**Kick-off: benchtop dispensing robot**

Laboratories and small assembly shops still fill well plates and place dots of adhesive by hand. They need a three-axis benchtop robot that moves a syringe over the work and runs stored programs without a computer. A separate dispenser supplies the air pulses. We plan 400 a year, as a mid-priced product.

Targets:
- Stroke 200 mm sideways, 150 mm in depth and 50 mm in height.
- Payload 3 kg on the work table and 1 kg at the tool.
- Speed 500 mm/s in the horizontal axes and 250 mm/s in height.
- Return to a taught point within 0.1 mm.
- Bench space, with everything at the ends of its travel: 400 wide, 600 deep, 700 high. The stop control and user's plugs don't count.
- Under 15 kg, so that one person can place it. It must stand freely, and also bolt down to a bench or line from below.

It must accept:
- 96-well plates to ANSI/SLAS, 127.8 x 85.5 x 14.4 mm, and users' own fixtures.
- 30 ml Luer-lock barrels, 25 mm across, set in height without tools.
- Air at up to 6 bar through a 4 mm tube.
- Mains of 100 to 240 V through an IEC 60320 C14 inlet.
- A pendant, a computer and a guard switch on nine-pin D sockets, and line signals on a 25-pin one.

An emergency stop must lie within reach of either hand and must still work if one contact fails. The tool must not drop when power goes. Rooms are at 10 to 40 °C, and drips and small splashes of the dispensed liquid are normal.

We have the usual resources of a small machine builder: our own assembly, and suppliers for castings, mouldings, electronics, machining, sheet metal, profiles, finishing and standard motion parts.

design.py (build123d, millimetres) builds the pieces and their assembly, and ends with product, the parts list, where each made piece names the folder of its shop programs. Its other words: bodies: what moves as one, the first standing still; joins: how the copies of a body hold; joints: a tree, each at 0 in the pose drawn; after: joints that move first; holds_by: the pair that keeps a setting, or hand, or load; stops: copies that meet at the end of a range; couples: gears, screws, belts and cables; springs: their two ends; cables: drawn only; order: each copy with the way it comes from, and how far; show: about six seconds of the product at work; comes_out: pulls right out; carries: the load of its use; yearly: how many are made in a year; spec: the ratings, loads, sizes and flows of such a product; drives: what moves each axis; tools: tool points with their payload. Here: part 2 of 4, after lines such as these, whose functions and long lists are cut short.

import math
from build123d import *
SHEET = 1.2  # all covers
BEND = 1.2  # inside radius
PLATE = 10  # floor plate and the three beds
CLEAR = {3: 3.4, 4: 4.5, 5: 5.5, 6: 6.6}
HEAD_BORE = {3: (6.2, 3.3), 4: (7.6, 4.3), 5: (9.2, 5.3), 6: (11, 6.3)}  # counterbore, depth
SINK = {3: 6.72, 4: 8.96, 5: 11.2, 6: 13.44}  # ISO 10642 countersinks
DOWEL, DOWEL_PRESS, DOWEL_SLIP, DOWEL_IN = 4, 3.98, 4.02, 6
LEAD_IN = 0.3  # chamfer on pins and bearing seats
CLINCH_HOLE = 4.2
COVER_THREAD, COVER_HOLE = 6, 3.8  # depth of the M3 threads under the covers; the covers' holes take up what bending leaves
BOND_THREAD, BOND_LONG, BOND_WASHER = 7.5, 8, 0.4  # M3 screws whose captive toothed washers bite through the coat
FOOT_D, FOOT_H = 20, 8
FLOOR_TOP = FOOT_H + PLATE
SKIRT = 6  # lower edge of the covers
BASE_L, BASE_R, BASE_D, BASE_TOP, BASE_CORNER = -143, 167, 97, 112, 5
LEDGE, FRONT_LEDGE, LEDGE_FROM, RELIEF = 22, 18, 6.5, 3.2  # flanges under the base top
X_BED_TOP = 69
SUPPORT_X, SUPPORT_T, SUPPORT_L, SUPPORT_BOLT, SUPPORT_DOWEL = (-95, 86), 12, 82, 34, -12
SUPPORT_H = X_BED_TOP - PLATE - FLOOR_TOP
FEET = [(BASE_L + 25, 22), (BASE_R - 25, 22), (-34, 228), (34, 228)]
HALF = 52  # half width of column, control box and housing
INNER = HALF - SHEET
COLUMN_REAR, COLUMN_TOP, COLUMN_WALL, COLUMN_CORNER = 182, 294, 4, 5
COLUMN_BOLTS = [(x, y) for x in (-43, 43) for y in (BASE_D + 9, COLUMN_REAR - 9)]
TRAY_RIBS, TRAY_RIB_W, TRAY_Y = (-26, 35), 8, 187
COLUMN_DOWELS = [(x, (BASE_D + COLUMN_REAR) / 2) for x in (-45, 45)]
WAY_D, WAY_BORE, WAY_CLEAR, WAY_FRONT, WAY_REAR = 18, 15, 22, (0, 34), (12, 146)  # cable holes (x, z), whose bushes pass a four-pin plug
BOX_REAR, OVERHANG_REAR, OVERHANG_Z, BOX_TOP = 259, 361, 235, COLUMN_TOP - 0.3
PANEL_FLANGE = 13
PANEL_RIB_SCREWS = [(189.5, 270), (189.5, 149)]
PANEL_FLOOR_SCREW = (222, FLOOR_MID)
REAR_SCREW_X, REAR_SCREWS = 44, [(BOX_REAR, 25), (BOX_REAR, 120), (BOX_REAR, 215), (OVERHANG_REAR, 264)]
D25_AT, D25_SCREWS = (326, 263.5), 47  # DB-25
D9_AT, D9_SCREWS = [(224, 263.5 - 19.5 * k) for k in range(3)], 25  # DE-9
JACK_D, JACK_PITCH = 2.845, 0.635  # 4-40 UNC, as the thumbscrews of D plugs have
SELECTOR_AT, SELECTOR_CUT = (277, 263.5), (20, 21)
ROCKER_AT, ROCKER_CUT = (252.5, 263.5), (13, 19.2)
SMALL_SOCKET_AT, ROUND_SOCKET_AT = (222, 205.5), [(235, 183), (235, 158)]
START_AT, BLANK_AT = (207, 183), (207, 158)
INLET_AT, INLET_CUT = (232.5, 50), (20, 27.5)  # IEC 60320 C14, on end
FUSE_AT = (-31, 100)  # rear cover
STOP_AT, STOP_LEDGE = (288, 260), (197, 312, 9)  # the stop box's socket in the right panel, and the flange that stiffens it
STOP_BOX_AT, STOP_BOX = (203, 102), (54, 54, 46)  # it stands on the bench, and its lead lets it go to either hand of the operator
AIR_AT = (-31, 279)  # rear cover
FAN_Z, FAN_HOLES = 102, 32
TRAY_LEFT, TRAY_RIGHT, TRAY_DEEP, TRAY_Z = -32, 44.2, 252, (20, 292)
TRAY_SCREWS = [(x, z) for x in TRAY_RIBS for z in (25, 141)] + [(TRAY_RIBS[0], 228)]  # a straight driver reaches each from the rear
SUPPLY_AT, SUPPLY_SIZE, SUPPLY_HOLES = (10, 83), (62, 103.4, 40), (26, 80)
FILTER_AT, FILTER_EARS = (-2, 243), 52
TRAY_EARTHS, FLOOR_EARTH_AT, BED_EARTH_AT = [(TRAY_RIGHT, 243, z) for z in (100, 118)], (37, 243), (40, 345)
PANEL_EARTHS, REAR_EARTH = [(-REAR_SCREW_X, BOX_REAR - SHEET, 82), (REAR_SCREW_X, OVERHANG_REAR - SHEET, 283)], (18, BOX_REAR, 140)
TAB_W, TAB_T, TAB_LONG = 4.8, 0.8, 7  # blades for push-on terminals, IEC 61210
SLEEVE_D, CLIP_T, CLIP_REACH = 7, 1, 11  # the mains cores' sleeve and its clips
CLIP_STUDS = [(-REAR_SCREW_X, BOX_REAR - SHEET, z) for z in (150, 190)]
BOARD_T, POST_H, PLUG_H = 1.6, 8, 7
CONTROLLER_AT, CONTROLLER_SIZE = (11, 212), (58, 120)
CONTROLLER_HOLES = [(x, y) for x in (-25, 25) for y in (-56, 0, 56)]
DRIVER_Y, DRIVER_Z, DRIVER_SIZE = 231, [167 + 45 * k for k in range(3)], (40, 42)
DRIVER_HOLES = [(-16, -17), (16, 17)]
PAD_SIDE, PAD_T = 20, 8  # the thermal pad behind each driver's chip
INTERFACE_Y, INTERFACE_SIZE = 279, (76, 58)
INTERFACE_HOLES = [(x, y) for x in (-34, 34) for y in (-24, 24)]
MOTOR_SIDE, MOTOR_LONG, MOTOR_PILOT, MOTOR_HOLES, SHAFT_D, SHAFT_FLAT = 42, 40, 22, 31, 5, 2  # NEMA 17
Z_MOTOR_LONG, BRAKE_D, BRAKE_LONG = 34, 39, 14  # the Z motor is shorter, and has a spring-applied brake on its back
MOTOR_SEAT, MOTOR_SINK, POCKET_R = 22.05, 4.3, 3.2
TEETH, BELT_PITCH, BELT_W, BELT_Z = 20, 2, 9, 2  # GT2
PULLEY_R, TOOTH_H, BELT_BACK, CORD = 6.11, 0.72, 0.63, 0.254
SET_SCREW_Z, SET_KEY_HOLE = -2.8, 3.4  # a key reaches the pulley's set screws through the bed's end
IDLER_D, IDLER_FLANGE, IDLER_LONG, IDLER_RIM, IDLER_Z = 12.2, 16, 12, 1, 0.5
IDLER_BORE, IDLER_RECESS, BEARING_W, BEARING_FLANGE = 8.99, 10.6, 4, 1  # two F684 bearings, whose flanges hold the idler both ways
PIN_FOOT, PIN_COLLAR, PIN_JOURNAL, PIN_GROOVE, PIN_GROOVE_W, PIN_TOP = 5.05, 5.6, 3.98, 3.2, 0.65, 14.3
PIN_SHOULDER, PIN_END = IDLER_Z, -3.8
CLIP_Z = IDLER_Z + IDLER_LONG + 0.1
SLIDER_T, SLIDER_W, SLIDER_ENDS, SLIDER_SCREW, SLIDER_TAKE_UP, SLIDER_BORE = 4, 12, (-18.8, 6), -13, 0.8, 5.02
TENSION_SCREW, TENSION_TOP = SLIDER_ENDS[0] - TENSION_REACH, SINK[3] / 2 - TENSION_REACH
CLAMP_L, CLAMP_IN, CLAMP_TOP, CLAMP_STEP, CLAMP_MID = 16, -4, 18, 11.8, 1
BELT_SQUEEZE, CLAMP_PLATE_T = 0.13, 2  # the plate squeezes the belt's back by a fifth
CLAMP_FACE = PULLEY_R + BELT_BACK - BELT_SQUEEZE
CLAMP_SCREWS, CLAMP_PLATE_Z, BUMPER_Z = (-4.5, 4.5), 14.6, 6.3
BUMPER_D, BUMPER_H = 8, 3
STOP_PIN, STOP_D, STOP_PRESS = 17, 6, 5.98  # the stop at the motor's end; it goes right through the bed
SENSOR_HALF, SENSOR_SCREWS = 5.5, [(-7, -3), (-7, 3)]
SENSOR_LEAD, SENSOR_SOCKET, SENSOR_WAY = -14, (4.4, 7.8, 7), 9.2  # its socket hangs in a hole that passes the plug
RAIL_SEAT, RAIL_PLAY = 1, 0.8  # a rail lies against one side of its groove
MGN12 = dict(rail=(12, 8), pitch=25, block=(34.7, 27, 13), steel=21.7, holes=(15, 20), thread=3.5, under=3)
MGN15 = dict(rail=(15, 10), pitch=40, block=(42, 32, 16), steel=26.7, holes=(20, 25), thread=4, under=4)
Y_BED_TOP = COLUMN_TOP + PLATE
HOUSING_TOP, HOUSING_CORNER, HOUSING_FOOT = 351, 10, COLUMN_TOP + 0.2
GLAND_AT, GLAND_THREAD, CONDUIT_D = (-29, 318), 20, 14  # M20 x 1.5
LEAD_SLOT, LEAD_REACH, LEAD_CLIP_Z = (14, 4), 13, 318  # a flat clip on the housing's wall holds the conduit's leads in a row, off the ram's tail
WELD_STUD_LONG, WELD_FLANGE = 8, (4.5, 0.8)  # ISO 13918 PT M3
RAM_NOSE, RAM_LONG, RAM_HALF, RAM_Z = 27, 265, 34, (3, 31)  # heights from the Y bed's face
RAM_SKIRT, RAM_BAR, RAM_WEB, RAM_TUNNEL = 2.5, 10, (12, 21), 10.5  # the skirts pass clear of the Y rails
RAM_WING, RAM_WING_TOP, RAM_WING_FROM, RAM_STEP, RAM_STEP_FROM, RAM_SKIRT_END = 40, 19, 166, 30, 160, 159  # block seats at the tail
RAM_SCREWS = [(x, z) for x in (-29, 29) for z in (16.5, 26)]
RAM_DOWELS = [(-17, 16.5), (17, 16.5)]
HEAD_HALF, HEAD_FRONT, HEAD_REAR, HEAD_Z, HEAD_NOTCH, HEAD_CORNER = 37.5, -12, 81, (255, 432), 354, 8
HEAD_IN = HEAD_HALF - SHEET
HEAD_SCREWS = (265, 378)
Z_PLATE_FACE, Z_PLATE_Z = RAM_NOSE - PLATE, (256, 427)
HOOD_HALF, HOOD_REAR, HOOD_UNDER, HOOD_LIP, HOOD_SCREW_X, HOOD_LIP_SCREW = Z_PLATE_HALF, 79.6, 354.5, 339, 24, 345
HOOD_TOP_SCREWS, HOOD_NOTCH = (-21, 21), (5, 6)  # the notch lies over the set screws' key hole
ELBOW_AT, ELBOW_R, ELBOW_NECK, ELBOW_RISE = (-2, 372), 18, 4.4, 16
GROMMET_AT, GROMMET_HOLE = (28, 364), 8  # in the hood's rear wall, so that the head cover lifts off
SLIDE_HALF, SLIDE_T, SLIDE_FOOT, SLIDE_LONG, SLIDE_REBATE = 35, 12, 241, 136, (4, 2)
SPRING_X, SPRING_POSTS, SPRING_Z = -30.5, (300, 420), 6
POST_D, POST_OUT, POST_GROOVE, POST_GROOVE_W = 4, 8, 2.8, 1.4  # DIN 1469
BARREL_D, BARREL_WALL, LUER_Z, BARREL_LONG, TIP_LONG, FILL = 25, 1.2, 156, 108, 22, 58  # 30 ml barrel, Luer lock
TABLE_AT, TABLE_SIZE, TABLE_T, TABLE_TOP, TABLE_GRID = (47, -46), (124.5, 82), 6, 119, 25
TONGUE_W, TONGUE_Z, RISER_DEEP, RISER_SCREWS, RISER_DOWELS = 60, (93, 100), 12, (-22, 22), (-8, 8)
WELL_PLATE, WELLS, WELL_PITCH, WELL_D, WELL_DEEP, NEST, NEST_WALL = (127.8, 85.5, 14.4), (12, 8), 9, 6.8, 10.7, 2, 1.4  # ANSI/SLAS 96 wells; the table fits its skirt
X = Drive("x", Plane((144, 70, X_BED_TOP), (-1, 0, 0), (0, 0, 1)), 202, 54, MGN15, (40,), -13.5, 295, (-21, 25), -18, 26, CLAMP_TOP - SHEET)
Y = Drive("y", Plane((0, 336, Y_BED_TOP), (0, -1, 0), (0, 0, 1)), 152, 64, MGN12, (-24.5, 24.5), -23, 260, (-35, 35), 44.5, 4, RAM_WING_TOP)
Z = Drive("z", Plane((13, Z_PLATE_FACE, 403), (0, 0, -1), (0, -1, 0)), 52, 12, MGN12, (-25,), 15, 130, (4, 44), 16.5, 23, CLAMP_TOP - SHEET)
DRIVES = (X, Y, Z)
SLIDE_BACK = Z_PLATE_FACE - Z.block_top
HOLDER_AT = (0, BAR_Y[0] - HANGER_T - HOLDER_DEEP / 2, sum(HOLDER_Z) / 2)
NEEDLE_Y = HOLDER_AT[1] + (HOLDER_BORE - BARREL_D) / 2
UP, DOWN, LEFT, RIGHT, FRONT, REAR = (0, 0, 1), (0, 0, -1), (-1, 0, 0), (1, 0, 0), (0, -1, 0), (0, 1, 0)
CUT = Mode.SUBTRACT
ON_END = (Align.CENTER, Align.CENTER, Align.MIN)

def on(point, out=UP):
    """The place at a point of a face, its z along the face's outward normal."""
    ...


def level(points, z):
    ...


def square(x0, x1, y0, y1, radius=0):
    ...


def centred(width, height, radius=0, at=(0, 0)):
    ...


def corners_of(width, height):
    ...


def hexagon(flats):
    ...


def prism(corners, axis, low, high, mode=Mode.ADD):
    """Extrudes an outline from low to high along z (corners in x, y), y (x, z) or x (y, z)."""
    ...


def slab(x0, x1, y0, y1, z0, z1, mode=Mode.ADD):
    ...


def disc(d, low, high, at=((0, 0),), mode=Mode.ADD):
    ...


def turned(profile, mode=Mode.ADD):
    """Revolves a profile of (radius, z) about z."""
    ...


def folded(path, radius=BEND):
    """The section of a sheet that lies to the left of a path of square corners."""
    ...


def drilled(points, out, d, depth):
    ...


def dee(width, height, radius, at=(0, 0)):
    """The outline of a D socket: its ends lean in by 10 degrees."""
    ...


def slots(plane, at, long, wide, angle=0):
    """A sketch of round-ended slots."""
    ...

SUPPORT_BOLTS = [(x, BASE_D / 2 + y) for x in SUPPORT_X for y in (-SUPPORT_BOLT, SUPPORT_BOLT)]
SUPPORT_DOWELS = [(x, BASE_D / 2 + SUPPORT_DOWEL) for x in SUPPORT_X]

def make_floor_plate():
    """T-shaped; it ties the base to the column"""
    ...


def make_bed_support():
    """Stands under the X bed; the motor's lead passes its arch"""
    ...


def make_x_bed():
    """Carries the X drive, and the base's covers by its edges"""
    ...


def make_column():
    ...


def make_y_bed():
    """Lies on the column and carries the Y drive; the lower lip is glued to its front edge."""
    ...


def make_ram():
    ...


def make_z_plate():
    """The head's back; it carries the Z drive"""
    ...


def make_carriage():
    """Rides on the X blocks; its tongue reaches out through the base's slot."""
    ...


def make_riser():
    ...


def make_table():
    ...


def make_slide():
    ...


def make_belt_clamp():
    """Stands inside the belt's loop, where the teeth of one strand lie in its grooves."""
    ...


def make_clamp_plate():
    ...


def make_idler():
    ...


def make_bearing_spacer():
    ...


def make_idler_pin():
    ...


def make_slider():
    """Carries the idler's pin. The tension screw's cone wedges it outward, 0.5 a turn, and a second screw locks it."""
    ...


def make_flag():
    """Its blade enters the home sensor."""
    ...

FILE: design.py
def panel_blank(out):
    """An L-shaped side of the control box, with a flange on each rear edge."""
    x, inward = out[0] * HALF, -out[0]
    low, high = sorted((x, x + inward * SHEET))
    lower, upper = BOX_REAR - 2 * SHEET - BEND, OVERHANG_REAR - 2 * SHEET - BEND
    prism([(COLUMN_REAR + 0.5, SKIRT), (lower, SKIRT), (lower, OVERHANG_Z, 0.6), (upper, OVERHANG_Z), (upper, BOX_TOP), (COLUMN_REAR + 0.5, BOX_TOP)], "x", low, high)
    for rear, z0, z1 in ((BOX_REAR, SKIRT, OVERHANG_Z - 2), (OVERHANG_REAR, OVERHANG_Z + 3, BOX_TOP)):
        prism(folded([(x + inward * PANEL_FLANGE, rear - SHEET), (x, rear - SHEET), (x, rear - 10)][::inward]), "z", z0, z1)
    drilled([(out[0] * REAR_SCREW_X, y - SHEET, z) for y, z in REAR_SCREWS], REAR, CLINCH_HOLE, SHEET)
    drilled([(x, *p) for p in (*PANEL_RIB_SCREWS, PANEL_FLOOR_SCREW)], out, COVER_HOLE, SHEET)


D_SOCKETS = [(D25_AT, D25_SCREWS)] + [(at, D9_SCREWS) for at in D9_AT]
JACK_SCREWS = [(y + side * screws / 2, z) for (y, z), screws in D_SOCKETS for side in (-1, 1)]


def make_connector_panel():
    with BuildPart() as panel:
        panel_blank(LEFT)
        for at, screws in D_SOCKETS:
            prism(dee(screws - 4.5, 11.4, 3, at), "x", -HALF, -INNER, CUT)  # IEC 60807-3, mounted from behind
        drilled([(-HALF, *p) for p in JACK_SCREWS], LEFT, 3.2, SHEET)
        for at, cut in ((SELECTOR_AT, SELECTOR_CUT), (ROCKER_AT, ROCKER_CUT), (INLET_AT, INLET_CUT)):
            prism(centred(*cut, 0.3, at), "x", -HALF, -INNER, CUT)
        drilled([(-HALF, *p) for p in (*ROUND_SOCKET_AT, START_AT, BLANK_AT)], LEFT, 16.2, SHEET)
        drilled([(-HALF, *SMALL_SOCKET_AT)], LEFT, 12.2, SHEET)
        drilled(PANEL_EARTHS[:1], REAR, 4, SHEET)  # studs for the earth and the cable clips
        drilled(CLIP_STUDS, REAR, 3, SHEET)
    return panel.part


def make_side_panel():
    """The right side, with the stop box's socket and vents"""
    with BuildPart() as panel:
        panel_blank(RIGHT)
        start, end, wide = STOP_LEDGE
        slab(INNER, HALF, start - SHEET, end + SHEET, BOX_TOP - RELIEF, BOX_TOP, CUT)
        prism(folded([(HALF, BOX_TOP - RELIEF), (HALF, BOX_TOP), (HALF - wide, BOX_TOP)]), "y", start, end)
        drilled([(HALF, *STOP_AT)], RIGHT, 16.2, SHEET)
        drilled(PANEL_EARTHS[1:], REAR, 4, SHEET)
        extrude(slots(Plane.YZ.offset(INNER), [(332, 248 + 7 * k) for k in range(6)], 32, 3), SHEET, mode=CUT)
    return panel.part


FAN_SCREWS = [(x, FAN_Z + z) for x, z in corners_of(FAN_HOLES, FAN_HOLES)]


def make_rear_cover():
    """Steps round the overhang; the fan blows in low down and the air leaves at the top"""
    with BuildPart() as cover:
        prism(folded([(BOX_REAR, SKIRT), (BOX_REAR, OVERHANG_Z), (OVERHANG_REAR, OVERHANG_Z), (OVERHANG_REAR, BOX_TOP)]), "x", 0.3 - INNER, INNER - 0.3)
        drilled([(side * REAR_SCREW_X, y, z) for side in (-1, 1) for y, z in REAR_SCREWS] + [(x, BOX_REAR, z) for x, z in FAN_SCREWS], REAR, COVER_HOLE, SHEET)
        drilled([(AIR_AT[0], OVERHANG_REAR, AIR_AT[1])], REAR, 10.2, SHEET)
        drilled([(FUSE_AT[0], BOX_REAR, FUSE_AT[1])], REAR, 12.2, SHEET)
        drilled([REAR_EARTH], REAR, 4, SHEET)
        for rise, long in ((0, 36), (5, 34), (10, 30), (15, 20)):
            extrude(slots(Plane.XZ.offset(-BOX_REAR), [(0, z) for z in sorted({FAN_Z - rise, FAN_Z + rise})], long, 3), SHEET, mode=CUT)
        extrude(slots(Plane.XZ.offset(-OVERHANG_REAR), [(7 * k, 264) for k in range(-2, 5)], 36, 3, 90), SHEET, mode=CUT)
    return cover.part


CONTROLLER = on((CONTROLLER_AT[0], TRAY_Y + POST_H, CONTROLLER_AT[1]), REAR) * Rot(0, 0, 180)
DRIVERS = [on((TRAY_RIGHT - POST_H, DRIVER_Y, z), LEFT) for z in DRIVER_Z]
INTERFACE = on((0, INTERFACE_Y, COLUMN_TOP - POST_H), DOWN) * Rot(0, 0, 180)
TRAY_POSTS = [CONTROLLER * Pos(*p, -POST_H) for p in CONTROLLER_HOLES] + [driver * Pos(*p, -POST_H) for driver in DRIVERS for p in DRIVER_HOLES]
SUPPLY_SCREWS = [(SUPPLY_AT[0] + x, SUPPLY_AT[1] + z) for x, z in corners_of(*SUPPLY_HOLES)]


def make_tray():
    """Supply and controller stand on its web, the drivers on its flange"""
    with BuildPart() as tray:
        prism(folded([(TRAY_LEFT, TRAY_Y), (TRAY_RIGHT, TRAY_Y), (TRAY_RIGHT, TRAY_DEEP)]), "z", *TRAY_Z)
        drilled([(x, TRAY_Y, z) for x, z in TRAY_SCREWS + SUPPLY_SCREWS], FRONT, COVER_HOLE, SHEET)
        drilled([(WAY_REAR[0], TRAY_Y, WAY_REAR[1])], FRONT, WAY_CLEAR, SHEET)
        drilled(TRAY_EARTHS, RIGHT, 4, SHEET)
        with Locations(TRAY_POSTS):
            Cylinder(CLINCH_HOLE / 2, SHEET, align=ON_END, mode=CUT)
    return tray.part


def make_head_cover():
    with BuildPart() as cover:
        prism(folded([(-HEAD_HALF, HEAD_REAR), (-HEAD_HALF, HEAD_FRONT), (HEAD_HALF, HEAD_FRONT), (HEAD_HALF, HEAD_REAR)], HEAD_CORNER - SHEET), "z", *HEAD_Z)
        prism(square(RAM_NOSE, HEAD_REAR + 5, HEAD_Z[0] - 5, HEAD_NOTCH, 0.6), "x", -HEAD_HALF, 0, CUT)
        slab(0, HEAD_HALF, RAM_NOSE, HEAD_REAR, *HEAD_Z, CUT)  # the brake can't close so deep a channel: the right cheek is welded on
        for out in (LEFT, RIGHT):
            drilled([(out[0] * HEAD_HALF, Z_PLATE_FACE + PLATE / 2, z) for z in HEAD_SCREWS], out, COVER_HOLE, SHEET)
    return cover.part


def make_head_cheek():
    """Welded to the head cover and ground flush"""
    with BuildPart() as cheek:
        prism(square(RAM_NOSE, HEAD_REAR, HEAD_NOTCH, HEAD_Z[1]), "x", HEAD_IN, HEAD_HALF)
    return cheek.part


def make_head_top():
    """Welded into the head cover and ground flush; its lip laps the motor hood."""
    front, corner, top = HEAD_FRONT + SHEET, HEAD_CORNER - SHEET, HEAD_Z[1]
    with BuildPart() as lid:
        prism([(-HEAD_IN, front, corner), (HEAD_IN, front, corner), (HEAD_IN, HEAD_REAR - 10), (-HEAD_IN, HEAD_REAR - 10)], "z", top - SHEET, top)
        prism(folded([(HEAD_REAR, top - 10), (HEAD_REAR, top), (HEAD_REAR - 10, top)]), "x", -HEAD_IN, HEAD_IN)
    return lid.part


def make_motor_hood():
    """Closes the head behind the Z motor, and carries the conduit's elbow and the air tube's grommet; the plugs are reached by its open sides"""
    top = Z_PLATE_Z[1] + SHEET
    with BuildPart() as hood:
        prism(folded([(RAM_NOSE + SHEET, HOOD_LIP), (RAM_NOSE + SHEET, HOOD_UNDER), (HOOD_REAR, HOOD_UNDER), (HOOD_REAR, top), (Z_PLATE_FACE, top)]), "x", -HOOD_HALF, HOOD_HALF)
        drilled([(x, RAM_NOSE, HOOD_LIP_SCREW) for x in (-HOOD_SCREW_X, HOOD_SCREW_X)], FRONT, COVER_HOLE, SHEET)
        drilled([(x, Z_PLATE_FACE + PLATE / 2, top) for x in HOOD_TOP_SCREWS], UP, COVER_HOLE, SHEET)
        drilled([(ELBOW_AT[0], HOOD_REAR, ELBOW_AT[1])], REAR, GLAND_THREAD + 0.4, SHEET)
        drilled([(GROMMET_AT[0], HOOD_REAR, GROMMET_AT[1])], REAR, GROMMET_HOLE, SHEET)
        prism(centred(HOOD_NOTCH[0], 2 * HOOD_NOTCH[1], 1, Z.at(0, 0)[:2]), "z", top - SHEET, top, CUT)
    return hood.part


# ---------------------------------------------------------------- circuit boards
def bare_board(size, holes):
    with BuildPart() as board:
        prism(centred(*size, 2), "z", 0, BOARD_T)
        disc(3.2, 0, BOARD_T, holes, CUT)
    return board.part


def make_controller_board():
    return bare_board(CONTROLLER_SIZE, CONTROLLER_HOLES)


def make_driver_board():
    return bare_board(DRIVER_SIZE, DRIVER_HOLES)


def make_interface_board():
    return bare_board(INTERFACE_SIZE, INTERFACE_HOLES)


# ---------------------------------------------------------------- bought: fasteners
def shank(size, long):
    turned([(0, -long), (0.38 * size, -long), (size / 2, 0.12 * size - long), (size / 2, 0), (0, 0)])


def make_cap_screw(size, long):
    """ISO 4762"""
    r, key = {3: (2.75, 2.5), 4: (3.5, 3), 5: (4.25, 4), 6: (5, 5)}[size]
    with BuildPart() as screw:
        shank(size, long)
        turned([(0, 0), (r, 0), (r, 0.9 * size), (0.9 * r, size), (0, size)])
        prism(hexagon(key), "z", 0.45 * size, size, CUT)
    return screw.part


def make_button_screw(size, long):
    """ISO 7380"""
    r, high, key = {3: (2.85, 1.65, 2), 4: (3.8, 2.2, 2.5)}[size]
    with BuildPart() as screw:
        shank(size, long)
        turned([(0, 0), (r, 0), (r, 0.15 * high), (0.78 * r, 0.65 * high), (0.45 * r, high), (0, high)])
        prism(hexagon(key), "z", 0.4 * high, high, CUT)
    return screw.part


def make_pan_screw(long):
    """ISO 7045 M3"""
    with BuildPart() as screw:
        shank(3, long)
        turned([(0, 0), (2.8, 0), (2.8, 2.4, 1.3), (0, 2.4)])
        for a, b in ((1.5, 0.35), (0.35, 1.5)):
            slab(-a, a, -b, b, 1, 2.4, CUT)
    return screw.part


def make_bonding_screw():
    """A pan head on its captive toothed washer, whose underside is z = 0."""
    with BuildPart() as screw:
        with Locations((0, 0, BOND_WASHER)):
            add(make_pan_screw(BOND_LONG))
        disc(6, 0, BOND_WASHER)
    return screw.part


def make_sunk_screw(size, long):
    """ISO 10642"""
    with BuildPart() as screw:
        shank(size, long)
        turned([(0, 0), (SINK[size] / 2, 0), (size / 2, (size - SINK[size]) / 2), (0, (size - SINK[size]) / 2)])
        prism(hexagon({3: 2, 4: 2.5, 6: 4}[size]), "z", -0.44 * size, 0, CUT)
    return screw.part


def make_set_screw():
    """ISO 4026 M3 x 5"""
    with BuildPart() as screw:
        shank(3, 5)
        prism(hexagon(1.5), "z", -1.6, 0, CUT)
    return screw.part


def make_nut(size, flats, high):
    with BuildPart() as nut:
        prism(hexagon(flats), "z", 0, high)
        disc(size, 0, high, mode=CUT)
    return nut.part


def make_lock_nut():
    """ISO 10511 M3"""
    with BuildPart() as nut:
        prism(hexagon(5.5), "z", 0, 2.4)
        turned([(0, 2.4), (2.6, 2.4), (2.6, 4, 0.4), (0, 4)])
        disc(3, 0, 4, mode=CUT)
    return nut.part


def make_ring(outside, bore, high):
    with BuildPart() as ring:
        disc(outside, 0, high)
        disc(bore, 0, high, mode=CUT)
    return ring.part


def make_outer_ring():
    """Of a flanged bearing F684, its flange on z = 0."""
    with BuildPart() as ring:
        turned([(3, 0), (5.15, 0), (5.15, BEARING_FLANGE), (4.5, BEARING_FLANGE), (4.5, BEARING_W), (3, BEARING_W)])
    return ring.part


def make_dowel(long, d=DOWEL):
    """ISO 2338 or, hardened, ISO 8734"""
    r = d / 2
    with BuildPart() as pin:
        turned([(0, 0), (r - 0.4, 0), (r, 0.4), (r, long - 0.4), (r - 0.4, long), (0, long)])
    return pin.part


def make_spring_post():
    """DIN 1469; the spring's hook lies in its neck"""
    r, g, (low, high) = POST_D / 2, POST_GROOVE / 2, (SPRING_Z - POST_GROOVE_W / 2, SPRING_Z + POST_GROOVE_W / 2)
    with BuildPart() as post:
        turned([(0, -DOWEL_IN), (r - LEAD_IN, -DOWEL_IN), (r, LEAD_IN - DOWEL_IN), (r, low), (g, low), (g, high), (r, high), (r, POST_OUT - LEAD_IN), (r - LEAD_IN, POST_OUT), (0, POST_OUT)])
    return post.part


def make_clip():
    """DIN 6799 3.2"""
    with BuildPart() as clip:
        disc(7, 0, 0.6)
        disc(PIN_GROOVE, 0, 0.6, mode=CUT)
        prism([(0, -1.35), (1, -1.35), (4, -1.7), (4, 1.7), (1, 1.35), (0, 1.35)], "z", 0, 0.6, CUT)
    return clip.part


def make_clinch_nut():
    with BuildPart() as nut:
        turned([(1.5, -0.9), (CLINCH_HOLE / 2, -0.9), (CLINCH_HOLE / 2, 0), (3.15, 0), (3.15, 1.5), (1.5, 1.5)])
    return nut.part


def make_clinch_stud(size, long):
    with BuildPart() as stud:
        turned([(0, 0), (size / 2, 0), (size / 2, long - 0.5), (size / 2 - 0.45, long), (0, long)])
    return stud.part


def make_earth_lug():
    with BuildPart() as lug:
        disc(8, 0, 0.8)
        slab(-2, 2, -12, 0, 0, 0.8)
        slab(-2, 2, -12, -7, 0, 3.6)
        disc(4.3, 0, 0.8, mode=CUT)
    return lug.part


def tabs(places):
    with Locations(places):
        Box(TAB_W, TAB_T, TAB_LONG, align=ON_END)


def receptacle():
    """The insulated body of a push-on terminal, about its blade's root."""
    prism(centred(7.5, 4.5, 1), "z", 0.5, 11)
    slab(-TAB_W / 2, TAB_W / 2, -TAB_T / 2, TAB_T / 2, 0, TAB_LONG, CUT)


PUSH_ON_END, ANGLED_END = (0, 0, 18.5), (11, 0, 8.5)  # where the wire leaves


def make_push_on_terminal():
    with BuildPart() as terminal:
        receptacle()
        disc(4.2, 11, PUSH_ON_END[2])
    return terminal.part


def make_angled_terminal():
    with BuildPart() as terminal:
        receptacle()
        with Locations(on((3, 0, ANGLED_END[2]), RIGHT)):
            Cylinder(2.1, ANGLED_END[0] - 3, align=ON_END)
    return terminal.part


def make_cable_clip():
    """A P-clip, its screw hole on the origin and its loop toward +x."""
    r = SLEEVE_D / 2 + CLIP_T
    with BuildPart() as clip:
        slab(-4, CLIP_REACH, -4, 4, 0, 2 * CLIP_T)
        with Locations(on((CLIP_REACH, 0, r), REAR)):
            Cylinder(r, 8)
            Cylinder(SLEEVE_D / 2, 8, mode=CUT)
        disc(CLEAR[3], 0, 2 * CLIP_T, mode=CUT)
    return clip.part


def make_lead_clip():
    """A flat P-clip, its screw hole on the origin and its loop toward +x"""
    wide, high = LEAD_SLOT
    middle = (LEAD_REACH, CLIP_T + high / 2)
    with BuildPart() as clip:
        slab(-4, LEAD_REACH, -4, 4, 0, 2 * CLIP_T)
        prism(centred(wide + 2 * CLIP_T, high + 2 * CLIP_T, 1.5 + CLIP_T, middle), "y", -4, 4)
        prism(centred(wide, high, 1.5, middle), "y", -4, 4, CUT)
        disc(CLEAR[3], 0, 2 * CLIP_T, mode=CUT)
    return clip.part


def make_weld_stud():
    """Its flange is welded to the sheet at z = 0, and leaves no mark outside"""
    with BuildPart() as stud:
        add(make_clinch_stud(3, WELD_STUD_LONG))
        disc(WELD_FLANGE[0], 0, WELD_FLANGE[1])
    return stud.part


def make_thermal_pad():
    """Leads a driver chip's heat from the back of its board into the tray; the board's screws squeeze it"""
    with BuildPart() as pad:
        prism(centred(PAD_SIDE, PAD_SIDE), "z", 0, PAD_T)
    return pad.part


def make_pillar(size, flats, high, stud, deep):
    """A hexagon pillar with a threaded stud below and a like hole above."""
    with BuildPart() as pillar:
        prism(hexagon(flats), "z", 0, high)
        shank(size, stud)
        disc(size, high - deep, high, mode=CUT)
    return pillar.part


def make_foot():
    with BuildPart() as foot:
        turned([(2.2, 0), (FOOT_D / 2, 0), (FOOT_D / 2 - 1.5, -FOOT_H, 1), (4.5, -FOOT_H), (4.5, -3), (2.2, -3)])
    return foot.part


def make_bumper():
    with BuildPart() as bumper:
        turned([(0, 0), (BUMPER_D / 2, 0), (BUMPER_D / 2, BUMPER_H, 1), (0, BUMPER_H)])
        shank(3, 4)
    return bumper.part


# ---------------------------------------------------------------- bought: drives
MOTOR_SOCKET, BRAKE_SOCKET = MOTOR_SIDE / 2 + 6, (BRAKE_D / 2 + 6, 0, -Z_MOTOR_LONG - BRAKE_LONG / 2)


def make_motor(long):
    """NEMA 17 stepper, its flange on z = 0, its socket toward +x."""
    def octagon(cut):
        a, b = MOTOR_SIDE / 2, MOTOR_SIDE / 2 - cut
        return [(a, -b), (a, b), (b, a), (-b, a), (-a, b), (-a, -b), (-b, -a), (b, -a)]
    with BuildPart() as motor:
        prism(octagon(6), "z", -long, 0)
        prism(octagon(3.5), "z", -8, 0)
        prism(octagon(3.5), "z", -long, 10 - long)
        disc(MOTOR_PILOT, 0, 2)
        slab(MOTOR_SIDE / 2, MOTOR_SOCKET, -8, 8, 1 - long, 9 - long)
        disc(SHAFT_D + 0.1, 2 - long, 2, mode=CUT)
        disc(3, -5, 0, corners_of(MOTOR_HOLES, MOTOR_HOLES), CUT)
    return motor.part


def make_brake_motor():
    """Springs close its brake whenever the 24 V is off: 0.3 N m, which is 47 N at the belt."""
    x, _, z = BRAKE_SOCKET
    with BuildPart() as motor:
        add(make_motor(Z_MOTOR_LONG))
        disc(BRAKE_D, -Z_MOTOR_LONG - BRAKE_LONG, -Z_MOTOR_LONG)
        slab(0, x, -4, 4, z - 3, z + 3)
        disc(SHAFT_D + 0.1, 2 - Z_MOTOR_LONG - BRAKE_LONG, 0, mode=CUT)
    return motor.part


def make_motor_shaft(long):
    with BuildPart() as shaft:
        turned([(0, 2.1 - long), (SHAFT_D / 2, 2.1 - long), (SHAFT_D / 2, 23.6), (SHAFT_D / 2 - 0.4, 24), (0, 24)])
        slab(-3, 3, SHAFT_FLAT, 3, 4, 24, CUT)
    return shaft.part


def make_pulley():
    low, high = BELT_Z - 0.5, BELT_Z + BELT_W + 0.5
    with BuildPart() as pulley:
        with BuildSketch(Plane.XY.offset(low)):
            Circle(PULLEY_R)
            with PolarLocations(PULLEY_R - 0.16, TEETH):
                Circle(0.65, mode=CUT)
        extrude(amount=high - low)
        disc(16, -6, low)
        disc(16, high, high + 1)
        disc(SHAFT_D, -6, high + 1, mode=CUT)
        drilled([(0, 8, SET_SCREW_Z)], REAR, 3, 8)
        drilled([(8, 0, SET_SCREW_Z)], RIGHT, 3, 8)
    return pulley.part


def belt_line(drive):
    """The lengths of the four runs of a belt's cord, and a function that gives the point at a length along it, so far inside it."""
    (span, side), small = drive.idler, PULLEY_R + CORD
    large = small - side
    lean = 2 * math.atan2(-side, span)
    runs = [span, large * (math.pi + lean), span, small * (math.pi - lean)]

    def point(s, inside):
        s %= sum(runs)
        if s < runs[0]:
            return (s, small - inside)
        if s < sum(runs[:2]):
            a, r, centre = (s - runs[0]) / large, large - inside, (span, side)
        elif s < sum(runs[:3]):
            back = sum(runs[:3]) - s
            a, r, centre = math.pi + lean, small - inside, (back * math.cos(lean), -back * math.sin(lean))
        else:
            a, r, centre = (s - sum(runs)) / small, small - inside, (0, 0)
        return (centre[0] + r * math.sin(a), centre[1] + r * math.cos(a))

    return runs, point


def belt_teeth(drive):
    return round(sum(belt_line(drive)[0]) / BELT_PITCH)


def make_belt(drive):
    runs, point = belt_line(drive)
    count, ends = belt_teeth(drive), [sum(runs[:k]) for k in range(5)]
    tooth = ((-0.55, CORD), (-0.3, CORD + TOOTH_H), (0.3, CORD + TOOTH_H), (0.55, CORD))
    back = lambda s: point(s, CORD - BELT_BACK)
    with BuildPart() as belt:
        with BuildSketch(Plane.XY.offset(BELT_Z)):
            with BuildLine():
                for k in (0, 2):
                    Line(back(ends[k]), back(ends[k + 1]))
                    ThreePointArc(back(ends[k + 1]), back((ends[k + 1] + ends[k + 2]) / 2), back(ends[k + 2]))
            make_face()
            Polygon(*[point(BELT_PITCH * k + s, inside) for k in range(-20, count - 20) for s, inside in tooth][::-1], align=None, mode=CUT)
        extrude(amount=BELT_W, dir=UP)
    return belt.part


def rail_section(guide, play=0):
    """A profile rail with a ball track in each side."""
    wide, high = guide["rail"][0] / 2 + play, guide["rail"][1]
    half = [(wide, 0), (wide, high - 3.6), (wide - 0.8, high - 3), (wide - 0.8, high - 2), (wide, high - 1.4), (wide, high + play)]
    return half + [(-v, w) for v, w in half[::-1]]


def make_rail(drive):
    with BuildPart() as rail:
        prism(rail_section(drive.guide), "x", 0, drive.rail_long)
        for d, depth in ((3.5, drive.guide["rail"][1]), (6, 4.5)):
            drilled([(u, 0, drive.guide["rail"][1]) for u in drive.rail_holes], UP, d, depth)
    return rail.part


def make_block(guide):
    """A ball block with its end caps and wipers."""
    long, wide, high = guide["block"]
    with BuildPart() as block:
        prism(square(-wide / 2, wide / 2, guide["under"], high, 0.5), "x", -guide["steel"] / 2 - 2, guide["steel"] / 2 + 2)
        prism(square(0.4 - wide / 2, wide / 2 - 0.4, guide["under"], high - 0.6, 1), "x", -long / 2, long / 2)
        prism(rail_section(guide, 0.04), "x", -long / 2, long / 2, CUT)
        disc(3, high - guide["thread"], high, corners_of(*guide["holes"]), CUT)
    return block.part


def make_sensor():
    """A slotted optical sensor, with a keyed socket under its foot."""
    long, wide, deep = SENSOR_SOCKET
    with BuildPart() as sensor:
        slab(-19, 3, -SENSOR_HALF, SENSOR_HALF, 0, 3)
        slab(-3, 3, -SENSOR_HALF, SENSOR_HALF, 0, 11)
        prism(centred(long, wide, 0.5, (SENSOR_LEAD, 0)), "z", -deep, 0)
        slab(-3, 3, -2.5, 2.5, 3.3, 11, CUT)
        disc(3.2, 0, 3, SENSOR_SCREWS, CUT)
    return sensor.part


# ---------------------------------------------------------------- bought: panel parts, the panel's face on z = 0
def make_d_socket(screws, pins):
    shell, rows = screws - 7, ((pins + 1) // 2, pins // 2)
    with BuildPart() as socket:
        prism(centred(screws + 6, 12.5, 1), "z", -SHEET - 1, -SHEET)
        prism(dee(shell, 8.2, 2.2), "z", -SHEET, 5)
        prism(centred(screws - 6, 10, 1), "z", -12, -SHEET)
        disc(5.5, -7, -SHEET, [(-screws / 2, 0), (screws / 2, 0)])
        disc(JACK_D, -7, -SHEET, [(-screws / 2, 0), (screws / 2, 0)], CUT)
        disc(1.2, 1, 5, [(2.77 * (k - (n - 1) / 2), y) for n, y in zip(rows, (1.42, -1.42)) for k in range(n)], CUT)
    return socket.part


def snap_body(bezel, cut, deep, proud=2):
    """A bezel, and a body with a barb above and below that catches behind the panel."""
    wide, high = cut[0] / 2 - 0.15, cut[1] / 2 - 0.15
    prism(centred(*bezel, 0.8), "z", 0, proud)
    slab(-wide, wide, -high, high, -deep, 0)
    for side in (-1, 1):
        prism([(side * (high - 0.1), -SHEET), (side * (high + 0.65), -SHEET), (side * (high - 0.1), -SHEET - 4)], "x", -3, 3)


def make_selector():
    """Two push-wheel digits."""
    with BuildPart() as selector:
        snap_body((22, 23), SELECTOR_CUT, 28)
        for x in (-4, 4):
            slab(x - 2.5, x + 2.5, -3, 3, 1.2, 2, CUT)
            for y in (-7.5, 7.5):
                slab(x - 2.5, x + 2.5, y - 1.5, y + 1.5, 2, 3.5)
    return selector.part


ROCKER_DEEP = 14
ROCKER_TABS = [Location((x, y, -ROCKER_DEEP), (180, 0, 90)) for x, y in corners_of(7, 10)]  # neutral in, live in, live out, neutral out


def make_switch():
    """Its poles' blades stand face to face, 6.2 apart, with a rib between them."""
    with BuildPart() as switch:
        snap_body((15, 21), ROCKER_CUT, ROCKER_DEEP)
        slab(-5, 5, -7, 7, -1, 2, CUT)
        slab(-0.5, 0.5, -9, 9, -ROCKER_DEEP - TAB_LONG, -ROCKER_DEEP)
        tabs(ROCKER_TABS)
    return switch.part


def make_rocker():
    with BuildPart() as rocker:
        prism([(-7, -1), (7, -1), (7, 2.3), (0, 2.6), (-7, 5)], "x", -5, 5)
    return rocker.part


INLET_DEEP, INLET_PINS = 17, [(-2, 7), (2, 0), (-2, -7)]  # live, earth, neutral
INLET_TABS = [Location((*pin, -INLET_DEEP), (180, 0, turn)) for pin, turn in zip(INLET_PINS, (0, 180, 0))]


def make_inlet():
    with BuildPart() as inlet:
        snap_body((22.5, 30.5), INLET_CUT, INLET_DEEP)
        prism([(-8.2, 12), (-8.2, -12), (3.2, -12), (8.2, -7), (8.2, 7), (3.2, 12)], "z", -15, 2, CUT)
        for x, y in INLET_PINS:
            slab(x - 2, x + 2, y - 1, y + 1, -INLET_DEEP, -3)
        tabs(INLET_TABS)
    return inlet.part


FUSE_TABS = [(0, 5.7, -18), (0, -5.7, -18)]


def make_fuse_holder():
    """Its cap is turned out with a coin"""
    with BuildPart() as holder:
        turned([(0, -26), (4, -26), (4, -9), (6, -9), (6, 0), (7.5, 0), (7.5, 2), (6, 2), (6, 6, 1), (0, 6)])
        slab(-6, 6, -0.6, 0.6, 4.5, 6, CUT)
        for x, y, z in FUSE_TABS:
            slab(x - 1.4, x + 1.4, 0, y, z - 0.4, z + 0.4)
    return holder.part


def make_round_socket(thread, proud):
    r = thread / 2
    with BuildPart() as socket:
        turned([(0, -11), (r - 2, -11), (r - 2, -7), (r, -7), (r, 0), (r + 1.5, 0), (r + 1.5, 1.5), (r, 1.5), (r, proud), (r - 1.5, proud), (r - 1.5, 1), (0, 1)])
        disc(1.2, 1, proud - 2, corners_of(0.6 * r, 0.6 * r))
    return socket.part


ROUND_PROUD, ROUND_PLUG_LONG = 8, 36


def make_round_plug():
    """GX16; its ring nut screws onto the socket"""
    with BuildPart() as plug:
        turned([(0, 2), (6.3, 2), (6.3, ROUND_PROUD), (8, ROUND_PROUD), (8, 3), (9.5, 3), (9.5, 12, 0.5), (7.5, 12), (7.5, 26), (5, 30), (5, ROUND_PLUG_LONG), (0, ROUND_PLUG_LONG)])
        disc(1.25, 2, ROUND_PROUD, corners_of(4.8, 4.8), CUT)
    return plug.part


def make_button_body(deep):
    with BuildPart() as body:
        turned([(0, -deep), (7, -deep), (7, -9), (8, -9), (8, 0), (9, 0), (9, 7), (7.6, 7), (7.6, 2), (0, 2)])
    return body.part


def make_start_cap():
    with BuildPart() as cap:
        turned([(0, 2), (7.5, 2), (7.5, 11, 1.5), (0, 11)])
    return cap.part


STOP_GLAND = (0, STOP_BOX[1] / 2 + 14, 14)


def make_stop_button():
    """A box with a screwed lid, the button's collar on top and a cable gland behind; the top is z = 0"""
    wide, deep, high = STOP_BOX
    with BuildPart() as box:
        prism(centred(wide, deep, 5), "z", -high, 0)
        fillet(box.edges().group_by(Axis.Z)[-1], 2)
        drilled(level(corners_of(wide - 13, deep - 13), 0), UP, 6, 3)
        turned([(7.6, 0), (11, 0), (11, 7), (7.6, 7)])
        disc(15.2, 0, 2)
        with Locations(on((0, deep / 2, STOP_GLAND[2] - high), REAR)):
            Cylinder(7.5, STOP_GLAND[1] - deep / 2, align=ON_END)
    return box.part


def make_stop_cap():
    with BuildPart() as cap:
        turned([(0, 2), (7.5, 2), (7.5, 12), (15, 12), (15, 20, 5), (0, 20)])
    return cap.part


def make_blank():
    with BuildPart() as blank:
        turned([(0, 0), (7, 0), (7, -5), (7.7, -5), (8.6, -SHEET), (8.05, -SHEET), (8.05, 0), (9.5, 0), (9.5, 1, 0.8), (0, 1)])
    return blank.part


def make_air_inlet():
    with BuildPart() as inlet:
        prism(hexagon(13), "z", 0, 4)
        turned([(0, -12), (4.2, -12), (4.2, -9), (5, -9), (5, 0), (4.5, 4), (4.5, 10), (0, 10)])
        disc(4.05, -12, 10, mode=CUT)
    return inlet.part


def make_grommet():
    r = GROMMET_HOLE / 2
    with BuildPart() as grommet:
        turned([(2.1, 1.5), (r + 1.5, 1.5, 0.8), (r + 1.5, 0), (r, 0), (r, -SHEET), (r + 0.7, -SHEET), (r, -SHEET - 2), (2.1, -SHEET - 2)])
    return grommet.part


def make_cable_bush():
    """Snaps into the column's wall and lines the sheet before it"""
    r = WAY_D / 2
    with BuildPart() as bush:
        turned([(WAY_BORE / 2, 7), (r + 1.5, 7, 1), (r + 1.5, 0), (r, 0), (r, -COLUMN_WALL), (r + 0.7, -COLUMN_WALL), (r, -COLUMN_WALL - 2), (WAY_BORE / 2, -COLUMN_WALL - 2)])
    return bush.part


FITTING_BORE, FITTING_IN, GLAND_H = CONDUIT_D + 0.3, 8, 27


def conduit_nut(low, high):
    turned([(0, low), (11.5, low), (11.5, high - 3), (9, high), (0, high)])
    prism(hexagon(23), "z", low + 2, high - 5)

def make_gland():
    with BuildPart() as gland:
        disc(GLAND_THREAD, -FITTING_IN, 7)
        prism(hexagon(24), "z", 0, 4)
        conduit_nut(6, GLAND_H)
        disc(FITTING_BORE, -FITTING_IN, GLAND_H, mode=CUT)
    return gland.part


def make_elbow():
    """A 90 degree conduit fitting: its nut stands on z = 0, and its thread points to -y."""
    corner = Axis((0, -ELBOW_R, 0), RIGHT)
    wall = -ELBOW_R - ELBOW_NECK
    with BuildPart() as elbow:
        conduit_nut(0, ELBOW_RISE)
        with BuildSketch():
            Circle(10)
        revolve(axis=corner, revolution_arc=-90)
        with Locations(on((0, wall, -ELBOW_R), REAR)):
            Cylinder(12.5, ELBOW_NECK - 1, align=ON_END)
        with Locations(on((0, wall - FITTING_IN, -ELBOW_R), REAR)):
            Cylinder(GLAND_THREAD / 2, FITTING_IN + ELBOW_NECK, align=ON_END)
            Cylinder(FITTING_BORE / 2, FITTING_IN + ELBOW_NECK, align=ON_END, mode=CUT)
        with BuildSketch():
            Circle(FITTING_BORE / 2)
        revolve(axis=corner, revolution_arc=-90, mode=CUT)
        disc(FITTING_BORE, 0, ELBOW_RISE, mode=CUT)
    return elbow.part


# ---------------------------------------------------------------- bought: supply
def make_supply():
    """Its foot on z = 0; the mains terminals on its lid, the 24 V terminals at its +y end."""
    wide, long, high = SUPPLY_SIZE
    with BuildPart() as supply:
        prism(centred(wide, long, 1), "z", 0, high)
        slab(-26, -2, -10, 0, high, high + 5)
        slab(12, 26, long / 2, long / 2 + 5, high - 14, high - 4)
        extrude(slots(Plane.XY.offset(high), [(0, 6 * k) for k in range(1, 8)], 46, 2.5), -1, mode=CUT)
        disc(3, 0, 5, corners_of(*SUPPLY_HOLES), CUT)
    return supply.part


FILTER_H = 22
FILTER_TABS = [Pos(*p, FILTER_H) for p in corners_of(26, 8)]  # live in, live out, neutral out, neutral in


def make_filter():
    with BuildPart() as can:
        prism(centred(40, 22, 2), "z", 0, FILTER_H)
        prism(centred(FILTER_EARS + 8, 10, 3), "z", 0, 1)
        tabs(FILTER_TABS)
        disc(CLEAR[3], 0, 1, [(-FILTER_EARS / 2, 0), (FILTER_EARS / 2, 0)], CUT)
    return can.part


FAN_T = 10


def make_fan():
    with BuildPart() as fan:
        prism(centred(40, 40, 3), "z", 0, FAN_T)
        disc(37, 0, FAN_T, mode=CUT)
        disc(20, 1, FAN_T)
        for a, b in ((19, 1), (1, 19)):
            slab(-a, a, -b, b, FAN_T - 1.2, FAN_T)
        with PolarLocations(13.5, 7):
            with Locations(Location((0, 0, 4.5), (35, 0, 0))):
                Box(8.5, 7, 0.8)
        disc(CLEAR[3], 0, FAN_T, corners_of(FAN_HOLES, FAN_HOLES), CUT)
    return fan.part


# ---------------------------------------------------------------- bought: syringe, from its Luer end up, and the work
BARREL_BORE = BARREL_D / 2 - BARREL_WALL
LUER_LOCK = 7.8


def make_barrel():
    r = BARREL_D / 2
    with BuildPart() as barrel:
        prism(centred(44, 28, 11), "z", BARREL_LONG - 2, BARREL_LONG)
        turned([(0, 0), (5.2, 0), (5.2, 8), (r, 12.5, 3), (r, BARREL_LONG), (0, BARREL_LONG)])
        turned([(0, 0), (1.1, 0), (1.1, 8), (BARREL_BORE, 14), (BARREL_BORE, BARREL_LONG), (0, BARREL_LONG)], CUT)
        turned([(2, 0), (LUER_LOCK / 2, 0), (LUER_LOCK / 2, 6.5), (2.2, 6.5)], CUT)
    return barrel.part


def make_fluid():
    with BuildPart() as fluid:
        turned([(0, 0), (1.1, 0), (1.1, 8), (BARREL_BORE, 14), (BARREL_BORE, FILL), (0, FILL)])
    return fluid.part


def make_piston():
    r = BARREL_BORE + 0.015
    with BuildPart() as piston:
        turned([(0, FILL), (r, FILL), (r, FILL + 2), (r - 0.6, FILL + 4), (r - 0.6, FILL + 9), (r, FILL + 11), (r, FILL + 13), (r - 1.5, FILL + 13), (r - 1.5, FILL + 2), (0, FILL + 2)])
    return piston.part


NEEDLE_D, NEEDLE_BORE, NEEDLE_OUT, NEEDLE_IN = 1.27, 0.84, 12.7, 4  # 18 gauge, half an inch


def make_tip():
    r, end = NEEDLE_D / 2, NEEDLE_OUT - TIP_LONG
    with BuildPart() as tip:
        turned([(r, end), (2, end), (3.2, -2), (3.2, 1), (LUER_LOCK / 2, 1), (LUER_LOCK / 2, 6.5), (2.185, 6.5), (1.985, 0), (r, end + NEEDLE_IN)])
    return tip.part


BARB_TOP, SEAL_Z, CAP_HOOK = 22, -7, 5


def make_air_cap():
    """Twists onto the barrel's flange, whose top is z = 0."""
    plug = BARREL_BORE - 0.15
    with BuildPart() as cap:
        prism(centred(50, 28, 11), "z", 0, 3)
        for reach, across in ((24, "y"), (13.5, "x")):  # ribs
            prism([(-reach, 3), (reach, 3), (4, 10), (-4, 10)], across, -1, 1)
        for side in (-1, 1):
            prism([(side * 17, -2), (side * 22.3, -2), (side * 22.3, 1), (side * 24.4, 1), (side * 24.4, -CAP_HOOK), (side * 17, -CAP_HOOK)], "y", -6, 6)
        turned([(0, -11), (plug - 1, -11), (plug, -10), (plug, SEAL_Z - 1.3), (plug - 1.45, SEAL_Z - 1.3), (plug - 1.45, SEAL_Z + 1.3), (plug, SEAL_Z + 1.3), (plug, 3), (10, 5),
                (4.5, 8), (3.5, 14), (1.4, 15), (1.4, BARB_TOP - 3), (1.75, BARB_TOP - 3), (1.2, BARB_TOP), (0, BARB_TOP)])  # barb for tube 4 x 2.5
        disc(1.6, -11, BARB_TOP, mode=CUT)
    return cap.part


def make_seal():
    with BuildPart() as seal:
        Torus(BARREL_BORE - 0.6, 1)
    return seal.part


KNOB_STUD = 10


def make_knob():
    """Fluted; the stud's tip is at z = -KNOB_STUD."""
    with BuildPart() as knob:
        turned([(3.5, 0), (6, 0), (6.5, 4), (10.5, 4), (10.5, 12, 2), (3.5, 12)])
        with PolarLocations(11.2, 12):
            Cylinder(1.6, 12, align=ON_END, mode=CUT)
    return knob.part


def make_knob_stud():
    with BuildPart() as stud:
        shank(5, KNOB_STUD)
        disc(7, 0, 12.3)
    return stud.part


WELL_SPOTS = [(WELL_PITCH * (i - (WELLS[0] - 1) / 2), WELL_PITCH * (j - (WELLS[1] - 1) / 2)) for i in range(WELLS[0]) for j in range(WELLS[1])]


def make_well_plate():
    long, wide, high = WELL_PLATE
    with BuildPart() as plate:
        prism(centred(long, wide, 3), "z", 0, 2.5)
        prism(centred(long - 2, wide - 2, 2), "z", 0, high)
        prism(centred(long - 2 * NEST_WALL, wide - 2 * NEST_WALL, 2), "z", 0, NEST, CUT)
        disc(WELL_D, high - WELL_DEEP, high, WELL_SPOTS, CUT)
    return plate.part


def make_dose():
    with BuildPart() as dose:
        disc(WELL_D - 0.1, 0, 7)
    return dose.part


# ---------------------------------------------------------------- places
def left(at):
    return on((-HALF, *at), LEFT)


def behind(place):
    """On the inner face of the sheet, looking in."""
    return place * Location((0, 0, -SHEET), (180, 0, 0))


SIDES = (LEFT, RIGHT)
MOTORS = [drive.place * Location((0, 0, -PLATE), (0, 0, turn)) for drive, turn in zip(DRIVES, (0, 0, -90))]
IDLERS = [drive.place * Pos(*drive.idler) for drive in DRIVES]
CLAMPS = [drive.place * Pos(drive.clamp, 0) for drive in DRIVES]
SENSORS = [drive.place * Pos(*drive.sensor) for drive in DRIVES]
BEARINGS = [idler * end for idler in IDLERS for end in (on((0, 0, IDLER_Z), UP), on((0, 0, IDLER_Z + IDLER_LONG), DOWN))]
SLIDE = Pos(0, SLIDE_BACK, SLIDE_FOOT)
SYRINGE = Pos(0, NEEDLE_Y, LUER_Z)
KNOB = on((0, NEEDLE_Y - BARREL_D / 2 - KNOB_STUD, HOLDER_AT[2]), FRONT)
STOP_SOCKET, STOP_BUTTON = on((HALF, *STOP_AT), RIGHT), Pos(*STOP_BOX_AT, STOP_BOX[2])
AIR_INLET = on((AIR_AT[0], OVERHANG_REAR, AIR_AT[1]), REAR)
GLAND = Pos(*GLAND_AT, HOUSING_TOP) * Rot(0, 0, 30)
ELBOW_WALL = on((ELBOW_AT[0], HOOD_REAR, ELBOW_AT[1]), REAR)
ELBOW_Y = HOOD_REAR + ELBOW_NECK + ELBOW_R
SUPPLY = on((SUPPLY_AT[0], TRAY_Y + SHEET, SUPPLY_AT[1]), REAR) * Rot(0, 0, 180)
FILTER = Pos(*FILTER_AT, FLOOR_TOP)
EARTH_STUDS = [place * Rot(0, 0, turn) for place, turn in zip([on(p, LEFT) for p in TRAY_EARTHS] + [on(p, FRONT) for p in (*PANEL_EARTHS, REAR_EARTH)], (0, 180, 0, 0, 90))]
EARTH_WASHER, EARTH_NUT_AT, EARTH_NUT = 0.5, 1.3, 3.2
EARTHS = [*[p * Pos(0, 0, SHEET) for p in EARTH_STUDS], EARTH_STUDS[2] * Location((0, 0, SHEET + EARTH_NUT_AT + EARTH_NUT), (0, 0, 60)),  # over the nut that holds the inlet's earth alone
          Pos(*FLOOR_EARTH_AT, FLOOR_TOP), on((*BED_EARTH_AT, COLUMN_TOP), DOWN) * Rot(0, 0, 180)]
CLIPS = [on(p, FRONT) * Pos(0, 0, SHEET) for p in CLIP_STUDS]
LEAD_STUD = on((-INNER, GLAND_AT[1] - LEAD_REACH, LEAD_CLIP_Z), RIGHT)
LEAD_CLIP = LEAD_STUD * Pos(0, 0, WELD_FLANGE[1])
ROCKER_ENDS, FILTER_ENDS, INLET_ENDS = ([place * tab for tab in its] for place, its in ((left(ROCKER_AT), ROCKER_TABS), (FILTER, FILTER_TABS), (left(INLET_AT), INLET_TABS)))
FUSE = on((FUSE_AT[0], BOX_REAR, FUSE_AT[1]), REAR)
WORK = Pos(*TABLE_AT, TABLE_TOP - NEST)
FILLED = 24

if __name__ == "__main__":
    m3x8, m3x10, m3x12, m3x16, m4x16 = make_cap_screw(3, 8), make_cap_screw(3, 10), make_cap_screw(3, 12), make_cap_screw(3, 16), make_cap_screw(4, 16)
    pan, button, dowel, clinch_nut = make_pan_screw(6), make_button_screw(3, 6), make_dowel(2 * DOWEL_IN), make_clinch_nut()
    bonding, lock_nut = make_bonding_screw(), make_lock_nut()
    small_block, panel_nut, conduit_lock = make_block(MGN12), make_nut(16, 19, 3), make_nut(GLAND_THREAD, 25, 5)
    under_head = lambda size: HEAD_BORE[size][1]
    many = lambda piece, places: [place * piece for place in places]
    assembly = Compound(children=[
        make_floor_plate(),  # Floor plate-1
        *many(make_foot(), [Pos(*p, FOOT_H) for p in FEET]),  # Foot
        *many(make_button_screw(4, 10), [on((*p, FOOT_H - 3), DOWN) for p in FEET]),  # Foot screw
        make_column(),  # Column-1
        *many(dowel, [Pos(*p, z - DOWEL_IN) for z in (FLOOR_TOP, COLUMN_TOP) for p in COLUMN_DOWELS]),  # Column dowel
        *many(make_sunk_screw(6, 25), [on((*p, FOOT_H), DOWN) for p in COLUMN_BOLTS]),  # Column screw
        *many(make_bed_support(), [Pos(x, BASE_D / 2, FLOOR_TOP) for x in SUPPORT_X]),  # Bed support
        *many(dowel, [Pos(*p, z - DOWEL_IN) for p in SUPPORT_DOWELS for z in (FLOOR_TOP, FLOOR_TOP + SUPPORT_H)]),  # Support dowel
        X.place * make_x_bed(),  # X bed-1
        *many(make_cap_screw(5, 55), [Pos(*p, X_BED_TOP - under_head(5)) for p in SUPPORT_BOLTS]),  # X bed screw
        Y.place * make_y_bed(),  # Y bed-1
        *many(make_cap_screw(6, 20), [Pos(*p, Y_BED_TOP - under_head(6)) for p in COLUMN_BOLTS]),  # Y bed screw
        Z.place * make_z_plate(),  # Z plate-1
        *many(make_motor(MOTOR_LONG), MOTORS[:2]),  # Motor
        *many(make_motor_shaft(MOTOR_LONG), [d.place * Pos(0, 0, -PLATE) for d in (X, Y)]),  # Motor shaft
        MOTORS[2] * make_brake_motor(),  # Brake motor-1
        Z.place * Pos(0, 0, -PLATE) * make_motor_shaft(Z_MOTOR_LONG + BRAKE_LONG),  # Brake motor shaft-1
        *many(m3x10, [d.place * Pos(*p, -MOTOR_SINK) for d in DRIVES for p in corners_of(MOTOR_HOLES, MOTOR_HOLES)]),  # Motor screw
        *many(make_pulley(), [d.place for d in DRIVES]),  # Pulley
        *many(make_set_screw(), [d.place * p for d in DRIVES for p in (on((0, SHAFT_FLAT + 5, SET_SCREW_Z), REAR), on((SHAFT_D / 2 + 5, 0, SET_SCREW_Z), RIGHT))]),  # Set screw
        *many(make_slider(), IDLERS),  # Slider
        *many(make_button_screw(4, 10), [p * Pos(SLIDER_SCREW, 0) for p in IDLERS]),  # Slider screw
        *many(make_sunk_screw(3, 10), [p * Pos(TENSION_SCREW, 0, TENSION_TOP) for p in IDLERS]),  # Tension screw
        *many(make_idler_pin(), IDLERS),  # Idler pin
        *many(make_idler(), [p * Pos(0, 0, IDLER_Z) for p in IDLERS]),  # Idler
        *many(make_outer_ring(), BEARINGS),  # Bearing outer ring
        *many(make_ring(5.6, 4, BEARING_W), BEARINGS),  # Bearing inner ring
        *many(make_bearing_spacer(), [p * Pos(0, 0, PIN_SHOULDER + BEARING_W) for p in IDLERS]),  # Bearing spacer
        *many(make_clip(), [p * Pos(0, 0, CLIP_Z) for p in IDLERS]),  # Idler clip
        X.place * make_belt(X),  # X belt-1
        Y.place * make_belt(Y),  # Y belt-1
        Z.place * make_belt(Z),  # Z belt-1
        *many(make_belt_clamp(), CLAMPS),  # Belt clamp
        *many(make_clamp_plate(), CLAMPS),  # Clamp plate
        *many(make_button_screw(3, 8), [p * on((0, CLAMP_FACE + CLAMP_PLATE_T, CLAMP_PLATE_Z), REAR) for p in CLAMPS]),  # Clamp plate screw
        *many(make_bumper(), [p * on((out[0] * CLAMP_L / 2, 0, BUMPER_Z), out) for p in CLAMPS for out in SIDES]),  # Bumper
        *many(make_dowel(2 * PLATE, STOP_D), [d.place * Pos(u, 0, -PLATE) for d in DRIVES for u in d.stops]),  # Stop pin
        *many(make_sensor(), SENSORS),  # Home sensor
        *many(m3x8, [p * Pos(*hole, 3) for p in SENSORS for hole in SENSOR_SCREWS]),  # Sensor screw
        *many(make_flag(), [d.place * d.flag for d in DRIVES]),  # Flag
        *many(button, [d.place * on((*p, z), out) for d, z, out in ((X, CLAMP_TOP - SHEET, DOWN), (Y, RAM_WING_TOP + SHEET, UP), (Z, CLAMP_TOP - SHEET, DOWN)) for p in d.flag_screws]),  # Flag screw
        *many(make_rail(X), [X.place * Pos(X.rail_from, v, -RAIL_SEAT) for v in X.rails]),  # X rail
        *many(make_rail(Y), [Y.place * Pos(Y.rail_from, v, -RAIL_SEAT) for v in Y.rails]),  # Y rail
        *many(make_rail(Z), [Z.place * Pos(Z.rail_from, v, -RAIL_SEAT) for v in Z.rails]),  # Z rail
        *many(m3x10, [d.place * Pos(*p, d.guide["rail"][1] - RAIL_SEAT - 4.5) for d in DRIVES for p in d.rail_screws]),  # Rail screw
        *many(make_block(MGN15), [X.place * Pos(*p, -RAIL_SEAT) for p in X.blocks]),  # X block
        *many(small_block, [Y.place * Pos(*p, -RAIL_SEAT) for p in Y.blocks]),  # Y block
        *many(small_block, [Z.place * Pos(*p, -RAIL_SEAT) for p in Z.blocks]),  # Z block
        Pos(TABLE_AT[0], 0) * make_carriage(),  # Carriage-1
        *many(m3x16, [X.place * Pos(*p, TONGUE_Z[1] - X_BED_TOP - under_head(3)) for p in X.block_screws + X.clamp_screws]),  # Carriage screw
        Pos(*TABLE_AT, TONGUE_Z[1]) * make_riser(),  # Riser-1
        *many(make_dowel(24), [Pos(TABLE_AT[0] + x, TABLE_AT[1], TONGUE_Z[0] + 1) for x in RISER_DOWELS]),  # Riser dowel
        Pos(*TABLE_AT, TABLE_TOP) * make_table(),  # Table-1
        *many(make_sunk_screw(4, 25), [Pos(TABLE_AT[0] + x, TABLE_AT[1], TABLE_TOP) for x in RISER_SCREWS]),  # Table screw
        Pos(0, RAM_NOSE, Y_BED_TOP) * make_ram(),  # Ram-1
        *many(m3x12, [Y.place * Pos(u, v, RAM_WEB[1]) for u, v in Y.block_screws if abs(v) < RAM_STEP]),  # Ram web screw
        *many(m3x10, [Y.place * Pos(u, v, RAM_WING_TOP) for u, v in Y.block_screws if abs(v) > RAM_STEP]),  # Ram wing screw
        *many(m3x8, [d.place * Pos(*p, z) for d, z in ((Y, RAM_WEB[1]), (Z, Z.block_top + SLIDE_T - under_head(3))) for p in d.clamp_screws]),  # Belt clamp screw
        *many(dowel, [on((x, RAM_NOSE + DOWEL_IN, Y_BED_TOP + z), FRONT) for x, z in RAM_DOWELS]),  # Ram dowel
        *many(m4x16, [on((x, Z_PLATE_FACE + under_head(4), Y_BED_TOP + z), FRONT) for x, z in RAM_SCREWS]),  # Z plate screw
        SLIDE * make_slide(),  # Slide-1
